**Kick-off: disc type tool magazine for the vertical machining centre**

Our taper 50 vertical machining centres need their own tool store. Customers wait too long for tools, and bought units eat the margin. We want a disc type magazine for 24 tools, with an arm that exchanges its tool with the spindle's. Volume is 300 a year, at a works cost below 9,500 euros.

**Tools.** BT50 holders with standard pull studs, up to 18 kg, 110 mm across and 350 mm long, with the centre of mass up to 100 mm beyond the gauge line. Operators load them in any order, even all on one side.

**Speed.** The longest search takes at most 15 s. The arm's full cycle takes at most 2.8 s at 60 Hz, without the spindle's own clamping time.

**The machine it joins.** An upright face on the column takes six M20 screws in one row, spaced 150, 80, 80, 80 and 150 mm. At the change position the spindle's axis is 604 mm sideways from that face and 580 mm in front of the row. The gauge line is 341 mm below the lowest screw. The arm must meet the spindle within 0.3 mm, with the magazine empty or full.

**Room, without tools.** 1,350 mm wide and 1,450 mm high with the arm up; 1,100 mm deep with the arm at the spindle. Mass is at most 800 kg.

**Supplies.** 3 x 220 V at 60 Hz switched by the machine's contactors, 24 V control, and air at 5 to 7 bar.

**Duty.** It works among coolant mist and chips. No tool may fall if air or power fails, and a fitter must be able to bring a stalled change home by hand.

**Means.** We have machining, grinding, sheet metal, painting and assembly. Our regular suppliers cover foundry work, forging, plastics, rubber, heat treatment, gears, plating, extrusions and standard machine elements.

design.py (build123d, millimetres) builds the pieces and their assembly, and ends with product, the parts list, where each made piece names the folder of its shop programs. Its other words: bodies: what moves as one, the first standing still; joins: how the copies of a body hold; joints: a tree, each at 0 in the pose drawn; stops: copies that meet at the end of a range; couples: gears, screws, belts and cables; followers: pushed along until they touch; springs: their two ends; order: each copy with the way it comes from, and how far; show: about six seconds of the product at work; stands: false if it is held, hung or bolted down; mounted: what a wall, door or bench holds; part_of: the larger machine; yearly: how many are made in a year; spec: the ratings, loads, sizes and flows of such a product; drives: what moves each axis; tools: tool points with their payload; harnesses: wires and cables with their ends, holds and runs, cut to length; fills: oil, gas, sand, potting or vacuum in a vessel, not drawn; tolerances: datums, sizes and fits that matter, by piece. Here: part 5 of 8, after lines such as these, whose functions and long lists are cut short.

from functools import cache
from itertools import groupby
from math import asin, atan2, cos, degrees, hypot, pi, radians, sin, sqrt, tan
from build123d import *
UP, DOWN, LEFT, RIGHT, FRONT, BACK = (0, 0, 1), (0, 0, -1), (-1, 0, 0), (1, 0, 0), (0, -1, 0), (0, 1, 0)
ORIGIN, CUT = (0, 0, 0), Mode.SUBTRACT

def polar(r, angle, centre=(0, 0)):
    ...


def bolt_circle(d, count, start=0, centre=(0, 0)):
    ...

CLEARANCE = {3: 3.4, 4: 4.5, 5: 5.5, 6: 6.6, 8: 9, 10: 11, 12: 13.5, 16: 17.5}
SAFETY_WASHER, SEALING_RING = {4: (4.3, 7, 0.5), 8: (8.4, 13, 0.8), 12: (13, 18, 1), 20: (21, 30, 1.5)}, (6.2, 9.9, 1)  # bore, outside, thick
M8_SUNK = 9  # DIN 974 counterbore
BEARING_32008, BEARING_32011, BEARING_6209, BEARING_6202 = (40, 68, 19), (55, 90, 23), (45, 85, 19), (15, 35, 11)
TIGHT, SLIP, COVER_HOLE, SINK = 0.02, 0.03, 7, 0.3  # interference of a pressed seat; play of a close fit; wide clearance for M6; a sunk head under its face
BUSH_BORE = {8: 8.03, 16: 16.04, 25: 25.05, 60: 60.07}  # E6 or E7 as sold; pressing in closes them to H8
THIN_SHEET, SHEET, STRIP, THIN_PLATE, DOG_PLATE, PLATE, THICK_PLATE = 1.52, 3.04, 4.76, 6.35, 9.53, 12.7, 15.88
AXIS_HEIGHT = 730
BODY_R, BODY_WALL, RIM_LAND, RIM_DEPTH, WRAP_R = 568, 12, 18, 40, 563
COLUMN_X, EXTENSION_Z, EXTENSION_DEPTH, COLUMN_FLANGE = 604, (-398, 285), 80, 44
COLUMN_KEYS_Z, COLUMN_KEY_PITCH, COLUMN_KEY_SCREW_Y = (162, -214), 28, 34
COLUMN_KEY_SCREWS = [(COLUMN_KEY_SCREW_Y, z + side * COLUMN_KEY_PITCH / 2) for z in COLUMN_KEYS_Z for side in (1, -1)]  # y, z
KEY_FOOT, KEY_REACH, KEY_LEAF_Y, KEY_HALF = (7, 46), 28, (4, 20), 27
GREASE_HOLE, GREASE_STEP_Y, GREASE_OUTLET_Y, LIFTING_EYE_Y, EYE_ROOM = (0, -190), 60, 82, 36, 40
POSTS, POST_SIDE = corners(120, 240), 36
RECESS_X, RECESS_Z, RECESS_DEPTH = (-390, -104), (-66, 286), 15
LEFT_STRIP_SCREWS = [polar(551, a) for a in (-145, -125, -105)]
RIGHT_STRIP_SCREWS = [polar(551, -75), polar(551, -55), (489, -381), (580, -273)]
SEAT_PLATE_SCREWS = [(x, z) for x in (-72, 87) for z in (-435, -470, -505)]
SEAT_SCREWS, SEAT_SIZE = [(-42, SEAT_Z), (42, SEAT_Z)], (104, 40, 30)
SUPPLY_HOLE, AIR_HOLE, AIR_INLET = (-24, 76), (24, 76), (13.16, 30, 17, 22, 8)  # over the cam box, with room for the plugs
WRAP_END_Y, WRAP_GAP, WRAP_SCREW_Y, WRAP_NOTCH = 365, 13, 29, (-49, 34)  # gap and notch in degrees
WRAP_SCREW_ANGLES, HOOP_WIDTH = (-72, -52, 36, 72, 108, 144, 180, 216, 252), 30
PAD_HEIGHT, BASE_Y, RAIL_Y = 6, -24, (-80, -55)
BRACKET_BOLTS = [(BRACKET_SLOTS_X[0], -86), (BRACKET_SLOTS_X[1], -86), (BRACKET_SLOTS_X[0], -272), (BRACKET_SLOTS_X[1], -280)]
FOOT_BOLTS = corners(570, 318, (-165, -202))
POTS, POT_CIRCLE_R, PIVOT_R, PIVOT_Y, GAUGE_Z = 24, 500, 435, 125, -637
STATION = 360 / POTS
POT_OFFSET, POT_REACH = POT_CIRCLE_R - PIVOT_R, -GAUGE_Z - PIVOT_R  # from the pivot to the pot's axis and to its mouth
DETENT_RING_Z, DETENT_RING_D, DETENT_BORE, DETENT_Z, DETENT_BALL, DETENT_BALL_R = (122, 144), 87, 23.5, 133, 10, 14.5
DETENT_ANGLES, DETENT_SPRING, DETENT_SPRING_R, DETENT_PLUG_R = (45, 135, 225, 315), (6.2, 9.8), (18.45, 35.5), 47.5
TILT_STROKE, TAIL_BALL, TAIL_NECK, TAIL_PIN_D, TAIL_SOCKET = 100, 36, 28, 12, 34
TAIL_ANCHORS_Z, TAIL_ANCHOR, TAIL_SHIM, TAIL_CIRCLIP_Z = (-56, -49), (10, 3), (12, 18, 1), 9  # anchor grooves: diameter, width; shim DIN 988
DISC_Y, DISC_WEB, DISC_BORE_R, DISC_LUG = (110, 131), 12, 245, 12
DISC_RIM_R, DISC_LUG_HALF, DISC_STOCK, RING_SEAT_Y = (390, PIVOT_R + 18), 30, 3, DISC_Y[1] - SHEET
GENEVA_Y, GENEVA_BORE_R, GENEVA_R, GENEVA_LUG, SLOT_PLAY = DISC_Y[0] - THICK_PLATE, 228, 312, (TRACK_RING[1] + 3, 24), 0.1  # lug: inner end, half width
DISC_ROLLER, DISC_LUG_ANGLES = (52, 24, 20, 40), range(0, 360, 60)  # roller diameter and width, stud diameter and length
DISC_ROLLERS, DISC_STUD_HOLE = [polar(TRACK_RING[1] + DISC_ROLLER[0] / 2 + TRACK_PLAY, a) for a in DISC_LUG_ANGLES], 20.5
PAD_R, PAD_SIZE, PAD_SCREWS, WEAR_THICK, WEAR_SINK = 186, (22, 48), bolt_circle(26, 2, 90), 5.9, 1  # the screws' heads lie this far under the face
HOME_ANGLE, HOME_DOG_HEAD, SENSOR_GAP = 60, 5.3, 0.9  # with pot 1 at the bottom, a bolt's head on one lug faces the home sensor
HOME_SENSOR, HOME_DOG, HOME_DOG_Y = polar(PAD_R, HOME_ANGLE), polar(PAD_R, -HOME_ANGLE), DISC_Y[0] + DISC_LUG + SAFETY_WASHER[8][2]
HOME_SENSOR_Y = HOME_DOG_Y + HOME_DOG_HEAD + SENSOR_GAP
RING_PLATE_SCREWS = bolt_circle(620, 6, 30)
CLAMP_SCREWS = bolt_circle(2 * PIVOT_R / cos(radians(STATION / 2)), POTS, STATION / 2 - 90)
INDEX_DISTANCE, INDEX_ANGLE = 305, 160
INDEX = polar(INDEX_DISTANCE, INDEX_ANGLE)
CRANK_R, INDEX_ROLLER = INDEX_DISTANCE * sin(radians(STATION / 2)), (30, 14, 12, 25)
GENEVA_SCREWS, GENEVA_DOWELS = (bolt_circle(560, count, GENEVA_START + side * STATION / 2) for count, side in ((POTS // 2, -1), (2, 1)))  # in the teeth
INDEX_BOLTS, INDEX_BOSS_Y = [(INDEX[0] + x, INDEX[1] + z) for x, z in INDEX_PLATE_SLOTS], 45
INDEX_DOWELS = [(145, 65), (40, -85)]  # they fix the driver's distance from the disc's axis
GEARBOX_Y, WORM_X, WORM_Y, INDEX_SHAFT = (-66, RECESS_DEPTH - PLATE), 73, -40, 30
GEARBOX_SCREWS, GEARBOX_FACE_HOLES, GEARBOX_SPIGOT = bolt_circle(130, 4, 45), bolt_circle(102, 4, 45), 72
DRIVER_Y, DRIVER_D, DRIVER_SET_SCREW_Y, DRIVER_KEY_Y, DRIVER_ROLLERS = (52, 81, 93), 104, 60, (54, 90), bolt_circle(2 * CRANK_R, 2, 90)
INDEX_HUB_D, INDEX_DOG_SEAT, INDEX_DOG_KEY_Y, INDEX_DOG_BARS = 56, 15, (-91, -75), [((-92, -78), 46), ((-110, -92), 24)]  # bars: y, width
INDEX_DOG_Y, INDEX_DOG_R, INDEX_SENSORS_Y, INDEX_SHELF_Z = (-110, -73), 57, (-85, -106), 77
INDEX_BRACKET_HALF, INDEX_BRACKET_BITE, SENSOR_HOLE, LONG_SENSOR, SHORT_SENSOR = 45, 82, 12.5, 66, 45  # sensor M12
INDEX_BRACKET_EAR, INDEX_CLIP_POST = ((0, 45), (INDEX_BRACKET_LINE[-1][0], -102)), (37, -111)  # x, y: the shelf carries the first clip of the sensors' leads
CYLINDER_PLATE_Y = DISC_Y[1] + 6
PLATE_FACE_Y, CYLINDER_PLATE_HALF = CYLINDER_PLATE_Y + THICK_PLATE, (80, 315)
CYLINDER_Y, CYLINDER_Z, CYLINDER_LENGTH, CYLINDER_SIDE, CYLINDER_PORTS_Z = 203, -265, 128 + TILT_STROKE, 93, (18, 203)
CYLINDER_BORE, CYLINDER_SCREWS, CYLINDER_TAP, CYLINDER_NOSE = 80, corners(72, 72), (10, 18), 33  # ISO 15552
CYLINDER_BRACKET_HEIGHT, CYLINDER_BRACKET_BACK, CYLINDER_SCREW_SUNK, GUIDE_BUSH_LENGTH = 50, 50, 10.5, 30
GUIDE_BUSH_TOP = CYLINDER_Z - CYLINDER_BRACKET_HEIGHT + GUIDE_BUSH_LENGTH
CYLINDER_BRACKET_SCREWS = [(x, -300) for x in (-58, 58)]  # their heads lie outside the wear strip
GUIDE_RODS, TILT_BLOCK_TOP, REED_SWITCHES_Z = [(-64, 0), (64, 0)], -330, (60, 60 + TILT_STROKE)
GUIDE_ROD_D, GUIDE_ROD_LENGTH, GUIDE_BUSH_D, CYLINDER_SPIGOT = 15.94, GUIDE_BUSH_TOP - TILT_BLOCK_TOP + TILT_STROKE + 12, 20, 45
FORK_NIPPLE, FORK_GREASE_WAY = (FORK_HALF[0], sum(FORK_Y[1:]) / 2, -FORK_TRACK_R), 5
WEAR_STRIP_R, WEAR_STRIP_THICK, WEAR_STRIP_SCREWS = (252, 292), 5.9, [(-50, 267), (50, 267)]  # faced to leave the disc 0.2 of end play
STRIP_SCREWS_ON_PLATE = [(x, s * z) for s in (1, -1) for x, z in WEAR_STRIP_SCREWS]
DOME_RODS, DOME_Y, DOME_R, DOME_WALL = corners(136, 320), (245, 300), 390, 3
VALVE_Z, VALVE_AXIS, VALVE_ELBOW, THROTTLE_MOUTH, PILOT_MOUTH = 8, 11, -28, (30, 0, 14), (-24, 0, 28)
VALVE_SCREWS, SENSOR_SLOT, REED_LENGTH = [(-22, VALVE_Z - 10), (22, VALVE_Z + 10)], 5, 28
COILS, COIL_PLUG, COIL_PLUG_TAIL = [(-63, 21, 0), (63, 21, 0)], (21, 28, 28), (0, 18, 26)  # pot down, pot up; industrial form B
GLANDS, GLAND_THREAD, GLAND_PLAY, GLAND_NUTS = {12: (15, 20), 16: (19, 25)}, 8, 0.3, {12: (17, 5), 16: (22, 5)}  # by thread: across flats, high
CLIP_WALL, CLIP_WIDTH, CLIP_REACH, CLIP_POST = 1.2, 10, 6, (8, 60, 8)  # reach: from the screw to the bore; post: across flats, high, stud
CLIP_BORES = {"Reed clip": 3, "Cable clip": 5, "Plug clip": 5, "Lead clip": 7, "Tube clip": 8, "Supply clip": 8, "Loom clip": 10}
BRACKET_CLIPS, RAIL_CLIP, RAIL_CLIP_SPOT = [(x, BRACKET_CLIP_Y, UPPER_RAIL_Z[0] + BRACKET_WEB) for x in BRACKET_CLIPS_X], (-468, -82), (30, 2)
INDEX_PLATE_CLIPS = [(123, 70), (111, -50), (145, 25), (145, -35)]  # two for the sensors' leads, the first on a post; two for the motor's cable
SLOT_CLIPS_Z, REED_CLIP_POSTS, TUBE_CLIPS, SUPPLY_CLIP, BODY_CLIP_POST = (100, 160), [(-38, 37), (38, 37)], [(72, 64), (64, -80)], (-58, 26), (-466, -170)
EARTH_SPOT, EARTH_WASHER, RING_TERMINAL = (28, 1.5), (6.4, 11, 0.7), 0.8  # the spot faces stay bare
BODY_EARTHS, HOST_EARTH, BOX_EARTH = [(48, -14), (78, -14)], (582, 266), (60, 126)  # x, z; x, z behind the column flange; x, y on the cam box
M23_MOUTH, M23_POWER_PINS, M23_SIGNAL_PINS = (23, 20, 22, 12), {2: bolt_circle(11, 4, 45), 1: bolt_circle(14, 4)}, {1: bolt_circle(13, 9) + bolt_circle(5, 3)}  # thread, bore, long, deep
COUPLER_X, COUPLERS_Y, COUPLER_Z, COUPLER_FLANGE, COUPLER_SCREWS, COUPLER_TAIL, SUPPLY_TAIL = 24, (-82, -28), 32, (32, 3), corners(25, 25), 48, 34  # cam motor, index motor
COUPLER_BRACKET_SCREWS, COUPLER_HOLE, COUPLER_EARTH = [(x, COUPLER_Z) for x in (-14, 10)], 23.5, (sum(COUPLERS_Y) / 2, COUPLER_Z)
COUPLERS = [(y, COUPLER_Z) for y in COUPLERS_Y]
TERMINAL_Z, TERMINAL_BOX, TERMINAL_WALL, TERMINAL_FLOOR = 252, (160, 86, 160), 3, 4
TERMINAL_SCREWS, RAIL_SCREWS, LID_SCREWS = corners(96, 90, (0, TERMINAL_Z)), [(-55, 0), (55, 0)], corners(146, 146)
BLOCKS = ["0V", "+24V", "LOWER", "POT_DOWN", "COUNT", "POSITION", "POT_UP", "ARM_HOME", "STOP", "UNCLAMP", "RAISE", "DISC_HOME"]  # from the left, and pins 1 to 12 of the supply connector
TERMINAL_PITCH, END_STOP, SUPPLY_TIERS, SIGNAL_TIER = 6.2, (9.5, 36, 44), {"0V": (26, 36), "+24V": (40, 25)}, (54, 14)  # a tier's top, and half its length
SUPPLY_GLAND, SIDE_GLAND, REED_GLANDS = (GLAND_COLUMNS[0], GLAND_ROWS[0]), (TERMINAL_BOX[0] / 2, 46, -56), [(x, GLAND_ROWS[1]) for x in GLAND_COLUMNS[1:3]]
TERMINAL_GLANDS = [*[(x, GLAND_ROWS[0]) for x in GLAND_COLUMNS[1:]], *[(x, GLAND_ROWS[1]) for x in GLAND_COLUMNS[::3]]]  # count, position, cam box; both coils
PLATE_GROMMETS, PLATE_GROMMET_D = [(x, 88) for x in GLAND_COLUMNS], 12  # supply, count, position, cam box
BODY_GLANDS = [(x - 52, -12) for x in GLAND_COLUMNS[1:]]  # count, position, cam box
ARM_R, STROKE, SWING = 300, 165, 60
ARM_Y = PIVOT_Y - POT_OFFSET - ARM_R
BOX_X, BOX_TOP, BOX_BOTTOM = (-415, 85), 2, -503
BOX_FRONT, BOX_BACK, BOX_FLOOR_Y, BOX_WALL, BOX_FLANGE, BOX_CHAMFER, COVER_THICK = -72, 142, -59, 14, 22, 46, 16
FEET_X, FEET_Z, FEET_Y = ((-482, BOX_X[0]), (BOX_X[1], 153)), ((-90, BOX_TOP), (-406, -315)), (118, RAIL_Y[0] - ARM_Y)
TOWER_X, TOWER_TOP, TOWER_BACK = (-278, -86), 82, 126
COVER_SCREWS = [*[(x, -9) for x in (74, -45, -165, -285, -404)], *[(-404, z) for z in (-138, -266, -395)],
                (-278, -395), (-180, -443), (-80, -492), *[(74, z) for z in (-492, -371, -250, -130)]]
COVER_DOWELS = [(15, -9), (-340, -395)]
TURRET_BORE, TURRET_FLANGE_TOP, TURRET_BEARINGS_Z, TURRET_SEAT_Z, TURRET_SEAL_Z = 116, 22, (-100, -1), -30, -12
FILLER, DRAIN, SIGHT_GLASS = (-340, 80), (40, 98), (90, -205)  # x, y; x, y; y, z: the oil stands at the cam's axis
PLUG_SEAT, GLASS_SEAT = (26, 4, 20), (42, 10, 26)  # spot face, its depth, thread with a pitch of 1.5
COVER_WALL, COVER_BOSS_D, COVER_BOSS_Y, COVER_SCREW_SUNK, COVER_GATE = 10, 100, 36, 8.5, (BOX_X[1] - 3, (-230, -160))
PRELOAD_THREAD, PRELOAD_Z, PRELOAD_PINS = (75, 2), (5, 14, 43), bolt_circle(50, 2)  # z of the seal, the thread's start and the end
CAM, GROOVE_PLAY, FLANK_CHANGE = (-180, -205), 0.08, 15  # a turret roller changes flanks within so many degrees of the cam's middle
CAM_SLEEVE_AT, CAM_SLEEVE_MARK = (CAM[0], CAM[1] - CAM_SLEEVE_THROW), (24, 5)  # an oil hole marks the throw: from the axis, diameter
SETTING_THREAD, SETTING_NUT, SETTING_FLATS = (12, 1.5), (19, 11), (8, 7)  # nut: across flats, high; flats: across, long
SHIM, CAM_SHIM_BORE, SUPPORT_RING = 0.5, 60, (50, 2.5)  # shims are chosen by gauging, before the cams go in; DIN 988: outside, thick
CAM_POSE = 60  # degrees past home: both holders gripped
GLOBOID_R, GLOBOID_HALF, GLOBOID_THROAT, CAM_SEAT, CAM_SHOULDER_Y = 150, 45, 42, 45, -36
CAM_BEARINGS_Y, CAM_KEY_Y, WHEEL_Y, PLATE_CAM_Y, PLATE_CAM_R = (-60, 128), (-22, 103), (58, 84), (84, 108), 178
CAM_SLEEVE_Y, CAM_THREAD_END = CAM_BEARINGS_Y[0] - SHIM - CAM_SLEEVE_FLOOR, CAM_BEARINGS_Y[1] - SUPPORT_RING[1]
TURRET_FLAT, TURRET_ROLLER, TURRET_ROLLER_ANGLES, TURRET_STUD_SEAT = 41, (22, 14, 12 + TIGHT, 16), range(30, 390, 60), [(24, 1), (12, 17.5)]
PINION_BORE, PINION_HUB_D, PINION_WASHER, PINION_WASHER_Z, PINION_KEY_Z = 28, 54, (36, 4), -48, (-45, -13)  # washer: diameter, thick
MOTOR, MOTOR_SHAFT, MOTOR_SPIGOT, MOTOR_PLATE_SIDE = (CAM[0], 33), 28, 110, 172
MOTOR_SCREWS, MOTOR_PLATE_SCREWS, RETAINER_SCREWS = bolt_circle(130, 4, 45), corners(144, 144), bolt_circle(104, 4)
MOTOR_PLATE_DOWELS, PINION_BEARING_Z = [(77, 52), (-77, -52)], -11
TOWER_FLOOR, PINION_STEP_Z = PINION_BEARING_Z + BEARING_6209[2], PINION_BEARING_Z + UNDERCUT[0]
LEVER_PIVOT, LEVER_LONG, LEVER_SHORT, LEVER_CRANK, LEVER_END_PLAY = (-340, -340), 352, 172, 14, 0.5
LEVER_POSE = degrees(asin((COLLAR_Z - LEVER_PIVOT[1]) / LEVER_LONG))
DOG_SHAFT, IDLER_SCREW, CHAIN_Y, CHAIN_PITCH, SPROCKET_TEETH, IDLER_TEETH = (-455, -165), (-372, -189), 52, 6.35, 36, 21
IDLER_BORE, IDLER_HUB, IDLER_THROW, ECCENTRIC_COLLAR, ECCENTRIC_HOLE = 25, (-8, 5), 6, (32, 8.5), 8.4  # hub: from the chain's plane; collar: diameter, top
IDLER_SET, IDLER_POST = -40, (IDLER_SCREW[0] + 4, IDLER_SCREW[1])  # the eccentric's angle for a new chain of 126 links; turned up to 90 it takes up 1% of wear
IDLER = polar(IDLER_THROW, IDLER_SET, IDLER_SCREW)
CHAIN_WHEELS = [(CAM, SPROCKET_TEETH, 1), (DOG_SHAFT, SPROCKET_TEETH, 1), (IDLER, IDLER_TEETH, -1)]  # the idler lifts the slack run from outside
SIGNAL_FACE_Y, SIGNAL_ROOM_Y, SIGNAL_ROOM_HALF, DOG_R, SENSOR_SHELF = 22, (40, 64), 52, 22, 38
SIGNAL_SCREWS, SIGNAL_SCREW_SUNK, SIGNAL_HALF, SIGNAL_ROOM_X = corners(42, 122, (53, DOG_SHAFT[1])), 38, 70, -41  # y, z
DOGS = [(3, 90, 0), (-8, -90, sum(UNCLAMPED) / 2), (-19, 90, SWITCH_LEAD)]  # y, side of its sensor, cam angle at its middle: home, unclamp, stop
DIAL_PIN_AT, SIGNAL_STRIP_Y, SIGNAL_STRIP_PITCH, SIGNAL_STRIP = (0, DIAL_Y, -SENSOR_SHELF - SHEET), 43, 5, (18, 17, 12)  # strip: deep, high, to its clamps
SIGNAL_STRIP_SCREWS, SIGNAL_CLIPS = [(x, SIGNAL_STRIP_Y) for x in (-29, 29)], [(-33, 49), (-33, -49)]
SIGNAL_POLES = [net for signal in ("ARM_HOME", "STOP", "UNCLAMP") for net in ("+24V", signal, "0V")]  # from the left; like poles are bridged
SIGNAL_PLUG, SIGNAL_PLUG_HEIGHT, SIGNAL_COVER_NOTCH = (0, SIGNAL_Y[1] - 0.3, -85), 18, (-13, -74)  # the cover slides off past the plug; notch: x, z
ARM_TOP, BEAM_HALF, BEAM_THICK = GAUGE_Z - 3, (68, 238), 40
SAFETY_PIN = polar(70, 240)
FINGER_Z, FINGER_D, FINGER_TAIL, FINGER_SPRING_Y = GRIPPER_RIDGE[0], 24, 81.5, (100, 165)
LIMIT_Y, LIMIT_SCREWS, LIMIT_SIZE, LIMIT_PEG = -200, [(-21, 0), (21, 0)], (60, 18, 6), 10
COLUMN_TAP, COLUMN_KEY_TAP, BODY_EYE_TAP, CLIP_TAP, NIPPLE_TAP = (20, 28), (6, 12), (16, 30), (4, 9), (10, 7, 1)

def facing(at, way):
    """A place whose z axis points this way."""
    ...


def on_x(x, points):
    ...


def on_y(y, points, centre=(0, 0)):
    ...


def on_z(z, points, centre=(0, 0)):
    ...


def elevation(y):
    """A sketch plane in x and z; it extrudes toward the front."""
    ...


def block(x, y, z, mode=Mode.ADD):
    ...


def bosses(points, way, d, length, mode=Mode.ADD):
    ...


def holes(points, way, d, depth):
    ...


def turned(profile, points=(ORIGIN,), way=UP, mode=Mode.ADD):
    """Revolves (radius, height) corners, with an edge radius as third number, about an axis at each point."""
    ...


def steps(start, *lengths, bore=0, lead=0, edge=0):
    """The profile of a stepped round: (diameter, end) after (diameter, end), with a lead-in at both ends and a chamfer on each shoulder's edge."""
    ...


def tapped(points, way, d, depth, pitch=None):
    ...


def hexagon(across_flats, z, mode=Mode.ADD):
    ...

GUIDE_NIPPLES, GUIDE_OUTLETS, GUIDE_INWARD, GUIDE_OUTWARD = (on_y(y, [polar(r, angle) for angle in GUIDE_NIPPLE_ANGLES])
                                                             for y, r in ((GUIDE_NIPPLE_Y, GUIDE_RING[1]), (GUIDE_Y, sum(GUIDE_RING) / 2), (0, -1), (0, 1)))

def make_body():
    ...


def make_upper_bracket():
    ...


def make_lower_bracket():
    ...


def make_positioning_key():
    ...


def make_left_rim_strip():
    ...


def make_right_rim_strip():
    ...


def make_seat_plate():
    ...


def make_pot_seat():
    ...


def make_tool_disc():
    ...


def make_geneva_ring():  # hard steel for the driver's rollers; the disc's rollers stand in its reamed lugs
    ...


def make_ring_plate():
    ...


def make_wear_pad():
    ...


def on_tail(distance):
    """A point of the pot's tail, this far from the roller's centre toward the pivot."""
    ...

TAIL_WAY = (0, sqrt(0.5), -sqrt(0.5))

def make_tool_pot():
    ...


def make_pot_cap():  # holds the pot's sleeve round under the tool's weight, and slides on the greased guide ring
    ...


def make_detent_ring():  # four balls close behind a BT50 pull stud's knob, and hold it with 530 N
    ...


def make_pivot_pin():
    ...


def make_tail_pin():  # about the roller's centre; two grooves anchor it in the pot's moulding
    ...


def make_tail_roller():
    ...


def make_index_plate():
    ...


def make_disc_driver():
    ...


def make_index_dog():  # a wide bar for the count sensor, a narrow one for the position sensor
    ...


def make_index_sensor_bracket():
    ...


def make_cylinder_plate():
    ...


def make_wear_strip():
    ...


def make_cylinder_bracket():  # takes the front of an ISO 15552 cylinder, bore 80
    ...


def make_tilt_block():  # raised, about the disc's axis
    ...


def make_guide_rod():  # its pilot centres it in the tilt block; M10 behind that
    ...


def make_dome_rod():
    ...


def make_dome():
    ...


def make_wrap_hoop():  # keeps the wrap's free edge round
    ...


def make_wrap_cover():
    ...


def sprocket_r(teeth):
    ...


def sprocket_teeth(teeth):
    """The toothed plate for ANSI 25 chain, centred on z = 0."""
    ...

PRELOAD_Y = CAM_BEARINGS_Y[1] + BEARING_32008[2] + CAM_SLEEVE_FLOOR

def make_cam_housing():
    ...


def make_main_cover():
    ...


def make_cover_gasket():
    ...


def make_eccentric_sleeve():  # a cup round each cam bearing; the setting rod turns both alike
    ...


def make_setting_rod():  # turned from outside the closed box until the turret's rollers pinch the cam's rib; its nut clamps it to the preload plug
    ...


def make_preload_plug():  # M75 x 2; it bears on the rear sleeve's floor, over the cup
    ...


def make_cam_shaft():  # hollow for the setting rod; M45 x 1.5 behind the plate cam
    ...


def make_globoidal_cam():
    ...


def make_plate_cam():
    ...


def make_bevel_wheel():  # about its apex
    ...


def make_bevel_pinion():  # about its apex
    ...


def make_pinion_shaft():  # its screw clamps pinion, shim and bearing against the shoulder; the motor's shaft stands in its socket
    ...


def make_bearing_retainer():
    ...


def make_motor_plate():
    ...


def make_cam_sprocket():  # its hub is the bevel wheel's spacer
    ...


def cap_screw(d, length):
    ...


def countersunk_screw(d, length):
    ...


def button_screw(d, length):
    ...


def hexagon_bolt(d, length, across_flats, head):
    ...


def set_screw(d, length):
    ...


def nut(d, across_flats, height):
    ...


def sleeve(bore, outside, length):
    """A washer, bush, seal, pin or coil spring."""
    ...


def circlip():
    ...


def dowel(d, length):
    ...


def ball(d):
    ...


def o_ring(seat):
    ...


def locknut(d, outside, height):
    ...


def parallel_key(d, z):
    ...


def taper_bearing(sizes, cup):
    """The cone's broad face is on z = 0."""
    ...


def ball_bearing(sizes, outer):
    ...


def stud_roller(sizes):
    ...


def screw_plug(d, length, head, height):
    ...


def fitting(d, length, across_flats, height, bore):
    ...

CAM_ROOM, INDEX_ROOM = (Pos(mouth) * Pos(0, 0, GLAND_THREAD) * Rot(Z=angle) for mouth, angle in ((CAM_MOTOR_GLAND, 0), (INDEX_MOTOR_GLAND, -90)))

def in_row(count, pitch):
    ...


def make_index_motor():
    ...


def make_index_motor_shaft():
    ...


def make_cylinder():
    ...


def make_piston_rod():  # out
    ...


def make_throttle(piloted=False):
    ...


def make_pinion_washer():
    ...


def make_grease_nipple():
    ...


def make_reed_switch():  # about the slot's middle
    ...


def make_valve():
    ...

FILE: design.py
@cache
def make_terminal_box():
    width, depth, height = TERMINAL_BOX
    with BuildPart() as box:
        with BuildSketch(elevation(depth)):
            RectangleRounded(width, height, 6)
        extrude(amount=depth)
        with BuildSketch(elevation(depth)):
            Rectangle(width - 2 * TERMINAL_WALL, height - 2 * TERMINAL_WALL)
            with Locations(*LID_SCREWS):
                Circle(6, mode=CUT)
        extrude(amount=depth - TERMINAL_FLOOR, mode=CUT)
        holes(on_y(0, TERMINAL_SCREWS, (0, -TERMINAL_Z)), BACK, CLEARANCE[5], TERMINAL_FLOOR)
        holes(on_y(0, RAIL_SCREWS), BACK, CLEARANCE[5], TERMINAL_FLOOR)
        holes(on_y(0, [SUPPLY_CLIP]), BACK, CLEARANCE[4], TERMINAL_FLOOR)
        holes(on_y(depth, LID_SCREWS), FRONT, 4, 12)
        holes(on_z(-height / 2, [SUPPLY_GLAND]), UP, 16 + GLAND_PLAY, TERMINAL_WALL)
        holes(on_z(-height / 2, TERMINAL_GLANDS + REED_GLANDS), UP, 12 + GLAND_PLAY, TERMINAL_WALL)
        holes([SIDE_GLAND], LEFT, 12 + GLAND_PLAY, TERMINAL_WALL)
    return box.part


@cache
def make_terminal_lid():
    with BuildPart() as lid:
        with BuildSketch(elevation(4)):
            RectangleRounded(*TERMINAL_BOX[::2], 6)
        extrude(amount=4)
        holes(on_y(0, LID_SCREWS), BACK, CLEARANCE[4], 4)
    return lid.part


@cache
def make_terminal_rail():  # DIN rail 35 x 7.5
    columns, end = in_row(len(BLOCKS), TERMINAL_PITCH), RAIL_SCREWS[1][0] + 7
    with BuildPart() as rail:
        block((-end, end), (0, 7.5), (-17.5, 17.5))
        block((-end, end), (1, 7.5), (-12.5, 12.5), CUT)
        holes(on_y(0, RAIL_SCREWS), BACK, CLEARANCE[5], 1)
        with Locations(*[(x, 7, 0) for x in in_row(2, len(BLOCKS) * TERMINAL_PITCH + END_STOP[0])]):
            Box(END_STOP[0], END_STOP[1] - 7, END_STOP[2], align=(Align.CENTER, Align.MIN, Align.CENTER))
        for top, half in (*SUPPLY_TIERS.values(), SIGNAL_TIER):
            with Locations(*[(x, 7, 0) for x in columns]):
                Box(TERMINAL_PITCH - 0.2, top - 7, 2 * half, align=(Align.CENTER, Align.MIN, Align.CENTER))
            holes([(x, top, side * (half - 5)) for x in columns for side in (1, -1)], FRONT, 4, 4)
    return rail.part


@cache
def make_signal_strip():
    (depth, height, _), half = SIGNAL_STRIP, len(SIGNAL_POLES) * SIGNAL_STRIP_PITCH / 2 + 1
    with BuildPart() as strip:
        block((-34, 34), (-depth / 2, depth / 2), (-4, 0))
        block((-half, half), (-depth / 2, depth / 2), (-height, 0))
        with Locations((0, 0, -height)), GridLocations(SIGNAL_STRIP_PITCH, 10, len(SIGNAL_POLES), 2):
            Cylinder(1.75, 4, mode=CUT)
        holes(on_z(0, SIGNAL_STRIP_SCREWS, (0, -SIGNAL_STRIP_Y)), DOWN, CLEARANCE[4], 4)
    return strip.part


@cache
def make_signal_plug():  # M12 A-coded, IEC 61076-2-101
    with BuildPart() as plug:
        turned(steps(-GLAND_THREAD, (16, 0), (12, SIGNAL_PLUG_HEIGHT), lead=0.5))
        hexagon(18, (0, 5))
        holes([(0, 0, SIGNAL_PLUG_HEIGHT)], DOWN, 8.5, 9)
        bosses(on_z(SIGNAL_PLUG_HEIGHT - 9, [(0, 0), *bolt_circle(5, 4, 45)]), UP, 1, 6)
    return plug.part


def m23_mouth(pins, foot=0):
    """The threaded shell that takes an M23 cable plug, with its pins by diameter."""
    d, bore, length, depth = M23_MOUTH
    bosses([(0, 0, foot)], UP, d, length)
    holes([(0, 0, foot + length)], DOWN, bore, depth)
    for pin, points in pins.items():
        bosses(on_z(foot + length - depth, points), UP, pin, depth - 4)


@cache
def make_supply_connector():
    with BuildPart() as connector:
        turned(steps(-SUPPLY_TAIL, (19, -14), (25, 0)))
        hexagon(30, (0, 6))
        m23_mouth(M23_SIGNAL_PINS, 6)
    return connector.part


@cache
def make_motor_coupler():
    side, thick = COUPLER_FLANGE
    with BuildPart() as coupler:
        with BuildSketch():
            RectangleRounded(side, side, 3)
        extrude(amount=-thick)
        turned(steps(-COUPLER_TAIL, (18, 12 - COUPLER_TAIL), (26, -thick), edge=1))
        hexagon(22, (4 - COUPLER_TAIL, 12 - COUPLER_TAIL))
        holes(on_z(0, COUPLER_SCREWS), DOWN, CLEARANCE[3], thick)
        m23_mouth(M23_POWER_PINS)
    return coupler.part


def clip_eye(bore):
    """The middle of a P-clip's loop, from its screw."""
    return 0, -CLIP_REACH - bore / 2, bore / 2 + CLIP_WALL


@cache
def make_cable_clip(bore):  # about its screw; the cable runs along x
    (_, y, r), half = clip_eye(bore), CLIP_WIDTH / 2
    with BuildPart() as clip:
        block((-half, half), (y, half), (0, 2 * CLIP_WALL))
        bosses([(-half, y, r)], RIGHT, 2 * r, CLIP_WIDTH)
        holes([(-half, y, r)], RIGHT, bore, CLIP_WIDTH)
        holes([ORIGIN], UP, CLEARANCE[4], 2 * CLIP_WALL)
    return clip.part


@cache
def make_clip_post():
    across_flats, height, stud = CLIP_POST
    with BuildPart() as post:
        hexagon(across_flats, (0, height))
        bosses([ORIGIN], DOWN, CLIP_TAP[0], stud)
        tapped([(0, 0, height)], DOWN, *CLIP_TAP)
    return post.part


def chain_loop(grow):
    """The outline of the chain round its three sprockets, this far outside the pitch line."""
    wheels = [(Vector(centre), side * sprocket_r(teeth) + grow) for centre, teeth, side in CHAIN_WHEELS]
    runs = []
    for (a, ra), (b, rb) in zip(wheels, wheels[1:] + wheels[:1]):
        normal = (b - a).normalized().rotate(Axis.Z, degrees(asin((ra - rb) / (b - a).length)) - 90)
        runs.append((a + normal * ra, b + normal * rb))
    with BuildLine(mode=Mode.PRIVATE) as loop:
        for (start, end), (onward, _) in zip(runs, runs[1:] + runs[:1]):
            Line(start, end)
            TangentArc(end, onward, tangent=end - start)
    return loop.edges()


@cache
def make_chain():  # its plates lie on both sides of the teeth
    outer, inner = chain_loop(3), chain_loop(-3)
    with BuildPart() as chain:
        for edge, mode in ((outer, Mode.ADD), (inner, CUT)):
            with BuildSketch(elevation(0)):
                make_face(edge)
            extrude(amount=4, both=True, mode=mode)
        for centre, teeth, _ in CHAIN_WHEELS:
            holes(on_y(-1.6, [centre]), BACK, 2 * sprocket_r(teeth) + 3.3, 3.2)
    return chain.part


@cache
def make_idler():
    foot, top = IDLER_HUB
    with BuildPart() as wheel:
        turned(steps(foot + 0.1, (34, top - 0.1)))
        sprocket_teeth(IDLER_TEETH)
        holes([(0, 0, foot)], UP, IDLER_BORE, top - foot)
    return wheel.part


# ---- Places

MAGAZINE = Pos(0, 0, AXIS_HEIGHT)
DISC = MAGAZINE * facing(ORIGIN, BACK)
INDEX_UNIT = MAGAZINE * Pos(INDEX[0], 0, INDEX[1])
DRIVER = INDEX_UNIT * facing(ORIGIN, BACK) * Rot(0, 0, 180 - INDEX_ANGLE)
CYLINDER = MAGAZINE * Pos(0, CYLINDER_Y, CYLINDER_Z)
FORK = MAGAZINE * Pos(0, 0, -TILT_STROKE)
TERMINALS = MAGAZINE * Pos(0, PLATE_FACE_Y, TERMINAL_Z)
PIVOTS = [MAGAZINE * Rot(0, STATION * k, 0) * Pos(0, PIVOT_Y, -PIVOT_R) for k in range(POTS)]
POT_PLACES = [pivot * Rot(90 if k else 0, 0, 0) * Pos(0, -POT_OFFSET, -POT_REACH) for k, pivot in enumerate(PIVOTS)]
DETENTS = [pot * facing((0, 0, DETENT_Z), (*polar(1, angle), 0)) for pot in POT_PLACES for angle in DETENT_ANGLES]
TAILS = [pot * facing(on_tail(0), TAIL_WAY) for pot in POT_PLACES]
PAD_PLACES = [DISC * Rot(0, 0, angle) * Pos(PAD_R, 0, DISC_Y[0]) for angle in DISC_LUG_ANGLES]
WRAP_SCREWS = [DISC * facing((*polar(WRAP_R + THIN_SHEET, -angle), WRAP_SCREW_Y), (*polar(1, -angle), 0)) for angle in WRAP_SCREW_ANGLES]
BOX = MAGAZINE * Pos(0, ARM_Y, 0)
CAM_AXIS = BOX * facing((CAM[0], 0, CAM[1]), BACK)
CAM_BEARINGS = [CAM_AXIS * facing((0, 0, CAM_BEARINGS_Y[0] + BEARING_32008[2]), DOWN), CAM_AXIS * Pos(0, 0, CAM_BEARINGS_Y[1])]
PLUG_AXIS = BOX * facing(on_y(0, [CAM_SLEEVE_AT])[0], BACK)
CAM_SLEEVES = [BOX * facing(on_y(y, [CAM_SLEEVE_AT])[0], way) * Rot(Z=angle) for y, way, angle in ((CAM_SLEEVE_Y, BACK, -90), (PRELOAD_Y, FRONT, 90))]
TURRET_BEARINGS = [BOX * Pos(0, 0, TURRET_BEARINGS_Z[0]), BOX * facing((0, 0, TURRET_FLANGE_TOP), DOWN)]
MOTOR_AXIS = BOX * Pos(*MOTOR)
PINION_END = MOTOR_AXIS * facing((0, 0, PINION_WASHER_Z - PINION_WASHER[1]), DOWN)
LEVER_AXIS = BOX * facing((LEVER_PIVOT[0], 0, LEVER_PIVOT[1]), BACK)
LEVER = BOX * Pos(LEVER_PIVOT[0], 0, LEVER_PIVOT[1]) * Rot(0, -LEVER_POSE, 0)
TURRET_ROLLERS = [BOX * facing((*polar(TURRET_FLAT - 1, angle), CAM[1]), (*polar(1, angle), 0)) for angle in TURRET_ROLLER_ANGLES]
SIGNAL = BOX * Pos(DOG_SHAFT[0], 0, DOG_SHAFT[1])
DOG_AXIS = SIGNAL * facing(ORIGIN, BACK)
DOG_PLACES = [DOG_AXIS * Pos(0, 0, y) * Rot(0, 0, CAM_POSE - angle - side) for y, side, angle in DOGS]
DOG_SENSORS = [SIGNAL * facing((0, y, 0), UP if side > 0 else DOWN) for y, side, _ in DOGS]
IDLER_AXIS = BOX * facing((IDLER[0], CHAIN_Y, IDLER[1]), BACK) * Rot(Z=-IDLER_SET)
ECCENTRIC_AXIS = IDLER_AXIS * Pos(-IDLER_THROW, 0, 0)
ARM = BOX * Pos(0, 0, ARM_TOP)

ARM_ENDS = [ARM, ARM * Rot(0, 0, 180)]
GRIPPERS = [end * Pos(0, -ARM_R, 0) for end in ARM_ENDS]
FINGERS = [end * facing((SAFETY_PIN[0], 0, FINGER_Z), FRONT) for end in ARM_ENDS]
LIMITS = [end * Pos(SAFETY_PIN[0], LIMIT_Y, 0) for end in ARM_ENDS]
LOCKS = [end * Pos(*SAFETY_PIN) for end in ARM_ENDS]
MOTOR_ROOMS = [MOTOR_AXIS * Pos(0, 0, TOWER_TOP) * CAM_ROOM, INDEX_UNIT * INDEX_ROOM]
MOTOR_GLANDS = [room * facing((0, 0, -GLAND_THREAD), DOWN) for room in MOTOR_ROOMS]
COUPLER_PLACES, SUPPLY = [MAGAZINE * facing(place, RIGHT) for place in on_x(COUPLER_X, COUPLERS)], MAGAZINE * facing(on_y(0, [SUPPLY_HOLE])[0], FRONT)
BODY_GLAND_PLACES, SIDE_GLAND_PLACE = [MAGAZINE * facing(place, FRONT) for place in on_y(0, BODY_GLANDS)], TERMINALS * facing(SIDE_GLAND, RIGHT)
(SUPPLY_GLAND_PLACE,), TERMINAL_GLAND_PLACES, REED_GLAND_PLACES = ([TERMINALS * facing(place, DOWN) * Rot(Z=30) for place in on_z(-TERMINAL_BOX[2] / 2, points)]
                                                                   for points in ([SUPPLY_GLAND], TERMINAL_GLANDS, REED_GLANDS))
SUPPLY_GROMMET_PLACE, *GROMMET_PLACES = [MAGAZINE * facing(place, BACK) for place in on_y(CYLINDER_PLATE_Y, PLATE_GROMMETS)]
RAIL, STRIP_PLACE, PLUG_PLACE = TERMINALS * Pos(0, TERMINAL_FLOOR, 0), SIGNAL * Pos(0, SIGNAL_STRIP_Y, -SIGNAL_HALF - THIN_SHEET), SIGNAL * facing(SIGNAL_PLUG, BACK)
VALVE = MAGAZINE * Pos(0, PLATE_FACE_Y, VALVE_Z)
PORTS = [CYLINDER * facing((0, CYLINDER_SIDE / 2, z), BACK) * Rot(Z=angle) for z, angle in zip(CYLINDER_PORTS_Z, (0, 180))]
COIL_PLUGS, SLOTS = [VALVE * Pos(place) for place in COILS], [CYLINDER * Rot(Z=angle) * Pos((CYLINDER_SIDE - SENSOR_SLOT) / 2, 0, 0) for angle in (180, 0)]
REEDS, SLOT_CLIPS = [slot * Pos(0, 0, z) for slot, z in zip(SLOTS, REED_SWITCHES_Z)], [SLOTS[0] * Pos(0, 0, z) for z in SLOT_CLIPS_Z]
INDEX_SENSORS, DISC_SENSOR = [INDEX_UNIT * Pos(0, y, INDEX_DOG_R + SENSOR_GAP) for y in INDEX_SENSORS_Y], MAGAZINE * facing(on_y(HOME_SENSOR_Y, [HOME_SENSOR])[0], BACK)
CAM_SENSORS = [place * Pos(0, 0, DOG_R + 0.5) for place in DOG_SENSORS]
ON_INDEX_PLATE = [INDEX_UNIT * facing(place, FRONT) * Rot(Z=90) for place in on_y(GEARBOX_Y[1], INDEX_PLATE_CLIPS)]
CLIP_POSTS = [INDEX_UNIT * Pos(*INDEX_CLIP_POST, INDEX_SHELF_Z + SHEET) * Rot(Z=-8), ON_INDEX_PLATE[0],
              *[MAGAZINE * facing(place, BACK) * Rot(Z=angle) for place, angle in zip(on_y(PLATE_FACE_Y, REED_CLIP_POSTS), (-90, 90))],
              MAGAZINE * facing(on_y(0, [BODY_CLIP_POST])[0], FRONT) * Rot(Z=90)]
POST_TOPS = [post * Pos(0, 0, CLIP_POST[1]) for post in CLIP_POSTS]
CLIPS = {"Reed clip": POST_TOPS[2:4], "Plug clip": POST_TOPS[4:], "Loom clip": POST_TOPS[:2] + ON_INDEX_PLATE[1:],
         "Cable clip": [*[MAGAZINE * Pos(place) for place in BRACKET_CLIPS], MAGAZINE * facing(on_y(RAIL_Y[1] - RAIL_CLIP_SPOT[1], [RAIL_CLIP])[0], BACK) * Rot(Z=90)],
         "Lead clip": [SIGNAL * facing(place, FRONT) * Rot(Z=-90) for place in on_y(SIGNAL_FACE_Y, SIGNAL_CLIPS)],
         "Tube clip": [MAGAZINE * facing(place, BACK) * Rot(Z=angle) for place, angle in zip(on_y(PLATE_FACE_Y, TUBE_CLIPS), (180, 90))],
         "Supply clip": [RAIL * facing(on_y(0, [SUPPLY_CLIP])[0], BACK) * Rot(Z=-90)]}
EARTHS = [MAGAZINE * facing((COUPLER_X + SHEET, *COUPLER_EARTH), RIGHT) * Rot(Z=-90),
          *[MAGAZINE * facing(place, FRONT) * Rot(Z=angle) for place, angle in zip(on_y(EARTH_SPOT[1], BODY_EARTHS), (180, 90))],
          BOX * Pos(*BOX_EARTH, BOX_TOP - EARTH_SPOT[1]) * Rot(Z=90)]  # each ring terminal's wire leaves along x
EARTH_WASHERS = [*[place * Pos(0, 0, RING_TERMINAL) for place in EARTHS], MAGAZINE * facing(on_y(EXTENSION_DEPTH - EARTH_SPOT[1], [HOST_EARTH])[0], BACK)]


def at(frames, points, way, piece):
    """Copies at these points of each frame, their z axis pointing this way."""
    return [frame * facing(point, way) * piece for frame in (frames if isinstance(frames, list) else [frames]) for point in points]


def clips(name):
    return [place * make_cable_clip(CLIP_BORES[name]) for place in CLIPS[name]]


def clip_screws(name, length=10):
    return at(CLIPS[name], [(0, 0, 2 * CLIP_WALL)], UP, cap_screw(CLIP_TAP[0], length))


if __name__ == "__main__":
    assembly = Compound(children=[
        MAGAZINE * make_body(),  # Body-1
        MAGAZINE * make_upper_bracket(),  # Upper bracket-1
        MAGAZINE * make_lower_bracket(),  # Lower bracket-1
        *at(MAGAZINE, on_y(BASE_Y, BRACKET_BOLTS), FRONT, sleeve(17, 30, 3)),  # Bracket washer
        *at(MAGAZINE, on_y(BASE_Y - 3, BRACKET_BOLTS), FRONT, hexagon_bolt(16, 45, 24, 10)),  # Bracket bolt
        *[MAGAZINE * Pos(COLUMN_X, 0, z) * make_positioning_key() for z in COLUMN_KEYS_Z],  # Positioning key
        *at(MAGAZINE, on_x(COLUMN_X + KEY_FOOT[0], COLUMN_KEY_SCREWS), RIGHT, countersunk_screw(6, 16)),  # Positioning key screw
        MAGAZINE * make_left_rim_strip(),  # Left rim strip-1
        MAGAZINE * make_right_rim_strip(),  # Right rim strip-1
        *at(MAGAZINE, on_y(-STRIP, LEFT_STRIP_SCREWS + RIGHT_STRIP_SCREWS), FRONT, countersunk_screw(5, 12)),  # Rim strip screw
        MAGAZINE * make_seat_plate(),  # Seat plate-1
        *at(MAGAZINE, on_y(-THIN_PLATE, SEAT_PLATE_SCREWS), FRONT, cap_screw(6, 16)),  # Seat plate screw
        MAGAZINE * make_pot_seat(),  # Pot seat-1
        *at(MAGAZINE, on_y(-THIN_PLATE, SEAT_SCREWS), FRONT, cap_screw(6, 20)),  # Pot seat screw
        MAGAZINE * make_wrap_cover(),  # Wrap cover-1
        MAGAZINE * make_wrap_hoop(),  # Wrap hoop-1
        *[place * button_screw(6, 12) for place in WRAP_SCREWS],  # Wrap screw

        DISC * make_tool_disc(),  # Tool disc-1
        DISC * Pos(0, 0, RING_SEAT_Y) * make_ring_plate(),  # Ring plate-1
        *at(DISC, on_z(DISC_Y[1], RING_PLATE_SCREWS), UP, button_screw(5, 12)),  # Ring plate screw
        DISC * make_geneva_ring(),  # Geneva ring-1
        *at(DISC, on_z(GENEVA_Y + M8_SUNK, GENEVA_SCREWS), DOWN, cap_screw(8, 20)),  # Geneva ring screw
        *at(DISC, on_z(DISC_Y[0] - 15, GENEVA_DOWELS), UP, dowel(8, 30)),  # Geneva ring dowel
        *at(DISC, on_z(GENEVA_Y, DISC_ROLLERS), DOWN, stud_roller(DISC_ROLLER)),  # Disc roller
        *at(DISC, on_z(DISC_Y[0] + DISC_LUG, DISC_ROLLERS), UP, sleeve(*SAFETY_WASHER[20])),  # Disc roller washer
        *at(DISC, on_z(DISC_Y[0] + DISC_LUG + SAFETY_WASHER[20][2], DISC_ROLLERS), UP, nut(20, 30, 10)),  # Disc roller nut
        DISC * Pos(*HOME_DOG, DISC_Y[0] + DISC_LUG) * sleeve(*SAFETY_WASHER[8]),  # Home dog washer-1
        DISC * Pos(*HOME_DOG, HOME_DOG_Y) * hexagon_bolt(8, 12, 13, HOME_DOG_HEAD),  # Home dog-1
        *[place * make_wear_pad() for place in PAD_PLACES],  # Wear pad
        *at(PAD_PLACES, on_z(WEAR_SINK - WEAR_THICK, PAD_SCREWS), DOWN, countersunk_screw(6, 16)),  # Wear pad screw
        *[place * make_tool_pot() for place in POT_PLACES],  # Tool pot
        *[place * make_pot_cap() for place in POT_PLACES],  # Pot cap
        *[place * make_detent_ring() for place in POT_PLACES],  # Detent ring
        *[place * Pos(0, 0, DETENT_BALL_R) * ball(DETENT_BALL) for place in DETENTS],  # Detent ball
        *[place * Pos(0, 0, DETENT_SPRING_R[0]) * sleeve(*DETENT_SPRING, DETENT_SPRING_R[1] - DETENT_SPRING_R[0]) for place in DETENTS],  # Detent spring
        *[place * Pos(0, 0, DETENT_PLUG_R) * set_screw(12, 12) for place in DETENTS],  # Detent plug
        *[place * make_tail_roller() for place in TAILS],  # Tail roller
        *[place * make_tail_pin() for place in TAILS],  # Tail pin
        *[place * Pos(0, 0, TAIL_CIRCLIP_Z - TAIL_SHIM[2]) * sleeve(*TAIL_SHIM) for place in TAILS],  # Tail shim
        *[place * Pos(0, 0, TAIL_CIRCLIP_Z) * circlip() for place in TAILS],  # Tail circlip
        *at(PIVOTS, [ORIGIN], RIGHT, make_pivot_pin()),  # Pivot pin
        *at(DISC, on_z(DISC_Y[1], CLAMP_SCREWS), UP, sleeve(8.4, 30, 3)),  # Pivot washer
        *at(DISC, on_z(DISC_Y[1] + 3, CLAMP_SCREWS), UP, sleeve(*SAFETY_WASHER[8])),  # Pivot lock washer
        *at(DISC, on_z(DISC_Y[1] + 3 + SAFETY_WASHER[8][2], CLAMP_SCREWS), UP, cap_screw(8, 20)),  # Pivot screw

        INDEX_UNIT * make_index_plate(),  # Index plate-1
        *at(MAGAZINE, on_y(GEARBOX_Y[1], INDEX_BOLTS), FRONT, sleeve(10.5, 20, 2)),  # Index plate washer
        *at(MAGAZINE, on_y(GEARBOX_Y[1] - 2, INDEX_BOLTS), FRONT, cap_screw(10, 30)),  # Index plate bolt
        *at(INDEX_UNIT, on_y(GEARBOX_Y[1], INDEX_DOWELS), BACK, dowel(8, 24)),  # Index plate dowel
        INDEX_UNIT * make_index_motor(),  # Index motor-1
        *at(INDEX_UNIT, on_y(RECESS_DEPTH - SINK, GEARBOX_SCREWS), BACK, countersunk_screw(8, 25)),  # Index motor screw
        DRIVER * make_index_motor_shaft(),  # Index motor shaft-1
        DRIVER * parallel_key(INDEX_SHAFT, DRIVER_KEY_Y),  # Driver key-1
        DRIVER * parallel_key(INDEX_DOG_SEAT, INDEX_DOG_KEY_Y),  # Index dog key-1
        DRIVER * make_disc_driver(),  # Disc driver-1
        DRIVER * facing((INDEX_SHAFT / 2 + 13, 0, DRIVER_SET_SCREW_Y), RIGHT) * set_screw(8, 10),  # Driver set screw-1
        *at(DRIVER, on_z(DRIVER_Y[2], DRIVER_ROLLERS), UP, stud_roller(INDEX_ROLLER)),  # Driver roller
        *at(DRIVER, on_z(DRIVER_Y[1], DRIVER_ROLLERS), DOWN, sleeve(*SAFETY_WASHER[12])),  # Driver roller washer
        *at(DRIVER, on_z(DRIVER_Y[1] - SAFETY_WASHER[12][2], DRIVER_ROLLERS), DOWN, nut(12, 18, 6)),  # Driver roller nut
        DRIVER * make_index_dog(),  # Index dog-1
        DRIVER * facing((0, 0, INDEX_DOG_Y[0]), DOWN) * sleeve(8.4, 24, 2),  # Index dog washer-1
        DRIVER * facing((0, 0, INDEX_DOG_Y[0] - 2), DOWN) * sleeve(8.7, 13.5, 2.5),  # Index dog lock washer-1
        DRIVER * facing((0, 0, INDEX_DOG_Y[0] - 4.5), DOWN) * cap_screw(8, 16),  # Index dog screw-1
        INDEX_UNIT * make_index_sensor_bracket(),  # Index sensor bracket-1
        *at(INDEX_UNIT, on_y(GEARBOX_Y[0] - SHEET, GEARBOX_FACE_HOLES[:2]), FRONT, cap_screw(6, 12)),  # Index sensor bracket screw
        *[place * sleeve(0, 12, LONG_SENSOR) for place in INDEX_SENSORS],  # Index sensor
        *at(INDEX_UNIT, [(0, y, z) for z in (INDEX_SHELF_Z + SHEET, INDEX_SHELF_Z - 4) for y in INDEX_SENSORS_Y], UP, nut(12, 17, 4)),  # Index sensor nut

        MAGAZINE * Pos(0, CYLINDER_PLATE_Y, 0) * make_cylinder_plate(),  # Cylinder plate-1
        *at(MAGAZINE, on_y(PLATE_FACE_Y, POSTS), BACK, cap_screw(12, 35)),  # Cylinder plate screw
        *[MAGAZINE * Pos(0, CYLINDER_PLATE_Y, 0) * Rot(0, angle, 0) * make_wear_strip() for angle in (0, 180)],  # Wear strip
        *at(MAGAZINE, on_y(CYLINDER_PLATE_Y - WEAR_STRIP_THICK + WEAR_SINK, STRIP_SCREWS_ON_PLATE), FRONT, countersunk_screw(6, 16)),  # Wear strip screw
        CYLINDER * make_cylinder_bracket(),  # Cylinder bracket-1
        *at(MAGAZINE, on_y(CYLINDER_PLATE_Y + SINK, CYLINDER_BRACKET_SCREWS), FRONT, countersunk_screw(10, 35)),  # Cylinder bracket screw
        *at(CYLINDER, on_z(GUIDE_BUSH_TOP - CYLINDER_Z, GUIDE_RODS), DOWN, sleeve(BUSH_BORE[16], GUIDE_BUSH_D + 2 * TIGHT, GUIDE_BUSH_LENGTH)),  # Guide bush
        CYLINDER * make_cylinder(),  # Cylinder-1
        *at(CYLINDER, on_z(CYLINDER_SCREW_SUNK - CYLINDER_BRACKET_HEIGHT, CYLINDER_SCREWS), DOWN, cap_screw(10, 55)),  # Cylinder screw
        PORTS[0] * make_throttle(piloted=True),  # Holding valve-1
        PORTS[1] * make_throttle(),  # Throttle-1
        *[place * make_reed_switch() for place in REEDS],  # Reed switch
        CYLINDER * make_piston_rod(),  # Piston rod-1
        FORK * Pos(0, CYLINDER_Y, TILT_BLOCK_TOP) * nut(20, 30, 10),  # Rod nut-1
        FORK * make_tilt_block(),  # Tilt block-1
        FORK * facing(FORK_NIPPLE, RIGHT) * make_grease_nipple(),  # Fork nipple-1
        *at(FORK, on_z(TILT_BLOCK_TOP, GUIDE_RODS, (0, CYLINDER_Y)), UP, make_guide_rod()),  # Guide rod
        VALVE * make_valve(),  # Valve-1
        *at(MAGAZINE, on_y(PLATE_FACE_Y + 22, VALVE_SCREWS), BACK, cap_screw(4, 30)),  # Valve screw
        *at(MAGAZINE, on_y(0, [AIR_HOLE]), FRONT, fitting(*AIR_INLET)),  # Air inlet
        MAGAZINE * facing(on_y(0, [GREASE_HOLE])[0], FRONT) * make_grease_nipple(),  # Grease nipple-1
        *[MAGAZINE * facing(place, way) * make_grease_nipple() for place, way in zip(GUIDE_NIPPLES, GUIDE_OUTWARD)],  # Guide ring nipple
        DISC_SENSOR * sleeve(0, 12, SHORT_SENSOR),  # Home sensor-1
        *at(MAGAZINE, [(HOME_SENSOR[0], y, HOME_SENSOR[1]) for y in (CYLINDER_PLATE_Y - 4, PLATE_FACE_Y)], BACK, nut(12, 17, 4)),  # Home sensor nut
        *at(MAGAZINE, on_y(PLATE_FACE_Y, DOME_RODS), BACK, make_dome_rod()),  # Dome rod
        DISC * Pos(0, 0, DOME_Y[0]) * make_dome(),  # Dome-1
        *at(MAGAZINE, on_y(DOME_Y[1] + DOME_WALL, DOME_RODS), BACK, sleeve(6.4, 18, 1.6)),  # Dome washer
        *at(MAGAZINE, on_y(DOME_Y[1] + DOME_WALL + 1.6, DOME_RODS), BACK, button_screw(6, 16)),  # Dome screw

        BOX * make_cam_housing(),  # Cam housing-1
        *at(BOX, on_y(FEET_Y[0], FOOT_BOLTS), FRONT, sleeve(17, 30, 3)),  # Foot washer
        *at(BOX, on_y(FEET_Y[0] - 3, FOOT_BOLTS), FRONT, cap_screw(16, 70)),  # Foot bolt
        BOX * Pos(0, BOX_BACK, 0) * make_main_cover(),  # Main cover-1
        BOX * Pos(0, BOX_BACK, 0) * make_cover_gasket(),  # Cover gasket-1
        *at(BOX, on_y(BOX_BACK + COVER_THICK - COVER_SCREW_SUNK, COVER_SCREWS), BACK, cap_screw(8, 20)),  # Cover screw
        *at(BOX, on_y(BOX_BACK - 14, COVER_DOWELS), BACK, dowel(8, 30)),  # Cover dowel
        *at(BOX, on_z(BOX_TOP - PLUG_SEAT[1], [FILLER]), UP, screw_plug(20, 10, 25, 4)),  # Breather plug
        *at(BOX, on_z(BOX_BOTTOM + PLUG_SEAT[1], [DRAIN]), DOWN, screw_plug(20, 10, 25, 4)),  # Oil plug
        *at(BOX, on_x(BOX_X[1] - GLASS_SEAT[1], [SIGHT_GLASS]), RIGHT, screw_plug(26, 11, 36, 9)),  # Sight glass
        CAM_AXIS * make_cam_shaft(),  # Cam shaft-1
        *[place * taper_bearing(BEARING_32008, False) for place in CAM_BEARINGS],  # Cam bearing cone
        *[place * taper_bearing(BEARING_32008, True) for place in CAM_BEARINGS],  # Cam bearing cup
        CAM_AXIS * Pos(0, 0, CAM_THREAD_END) * sleeve(BEARING_32008[0] + 0.1, *SUPPORT_RING),  # Cam support ring-1
        *[place * make_eccentric_sleeve() for place in CAM_SLEEVES],  # Eccentric sleeve
        PLUG_AXIS * Rot(Z=-90) * make_setting_rod(),  # Setting rod-1
        PLUG_AXIS * Pos(0, 0, PRELOAD_Y + PRELOAD_Z[2]) * nut(SETTING_THREAD[0], *SETTING_NUT),  # Setting rod nut-1
        CAM_AXIS * Pos(0, 0, CAM_BEARINGS_Y[0] - SHIM) * sleeve(CAM_SHIM_BORE, BEARING_32008[1] - 0.2, SHIM),  # Cam shim-1
        PLUG_AXIS * Pos(0, 0, PRELOAD_Y) * make_preload_plug(),  # Preload plug-1
        PLUG_AXIS * Pos(0, 0, PRELOAD_Y + PRELOAD_Z[0]) * o_ring(BEARING_32008[1]),  # Preload plug O-ring-1
        PLUG_AXIS * Pos(0, 0, BOX_BACK + COVER_BOSS_Y) * locknut(PRELOAD_THREAD[0], 98, 13),  # Preload locknut-1
        CAM_AXIS * parallel_key(CAM_SEAT, CAM_KEY_Y),  # Cam key-1
        CAM_AXIS * make_globoidal_cam(),  # Globoidal cam-1

        CAM_AXIS * Pos(0, 0, CHAIN_Y) * make_cam_sprocket(),  # Cam sprocket-1
        CAM_AXIS * Pos(0, 0, MOTOR[1]) * make_bevel_wheel(),  # Bevel wheel-1
        CAM_AXIS * Pos(0, 0, PLATE_CAM_Y[0]) * make_plate_cam(),  # Plate cam-1
        CAM_AXIS * Pos(0, 0, PLATE_CAM_Y[1]) * locknut(45, 65, 10),  # Cam locknut-1
        MOTOR_AXIS * Pos(0, 0, CAM[1]) * make_bevel_pinion(),  # Bevel pinion-1
        MOTOR_AXIS * Pos(0, 0, PINION_BEARING_Z - SHIM) * sleeve(PINION_BORE + 0.1, PINION_HUB_D, SHIM),  # Pinion shim-1
        MOTOR_AXIS * Pos(0, 0, PINION_BEARING_Z) * ball_bearing(BEARING_6209, False),  # Pinion bearing inner-1
        MOTOR_AXIS * Pos(0, 0, PINION_BEARING_Z) * ball_bearing(BEARING_6209, True),  # Pinion bearing outer-1
        MOTOR_AXIS * make_pinion_shaft(),  # Pinion shaft-1
        MOTOR_AXIS * parallel_key(PINION_BORE, PINION_KEY_Z),  # Pinion key-1
        PINION_END * make_pinion_washer(),  # Pinion washer-1
        PINION_END * countersunk_screw(6, 16),  # Pinion screw-1
        MOTOR_AXIS * Pos(0, 0, TOWER_FLOOR) * make_bearing_retainer(),  # Bearing retainer-1
        *at(MOTOR_AXIS, on_z(TOWER_FLOOR + STRIP, RETAINER_SCREWS), UP, cap_screw(6, 16)),  # Retainer screw
        MOTOR_AXIS * Pos(0, 0, TOWER_TOP - THICK_PLATE) * make_motor_plate(),  # Motor plate-1
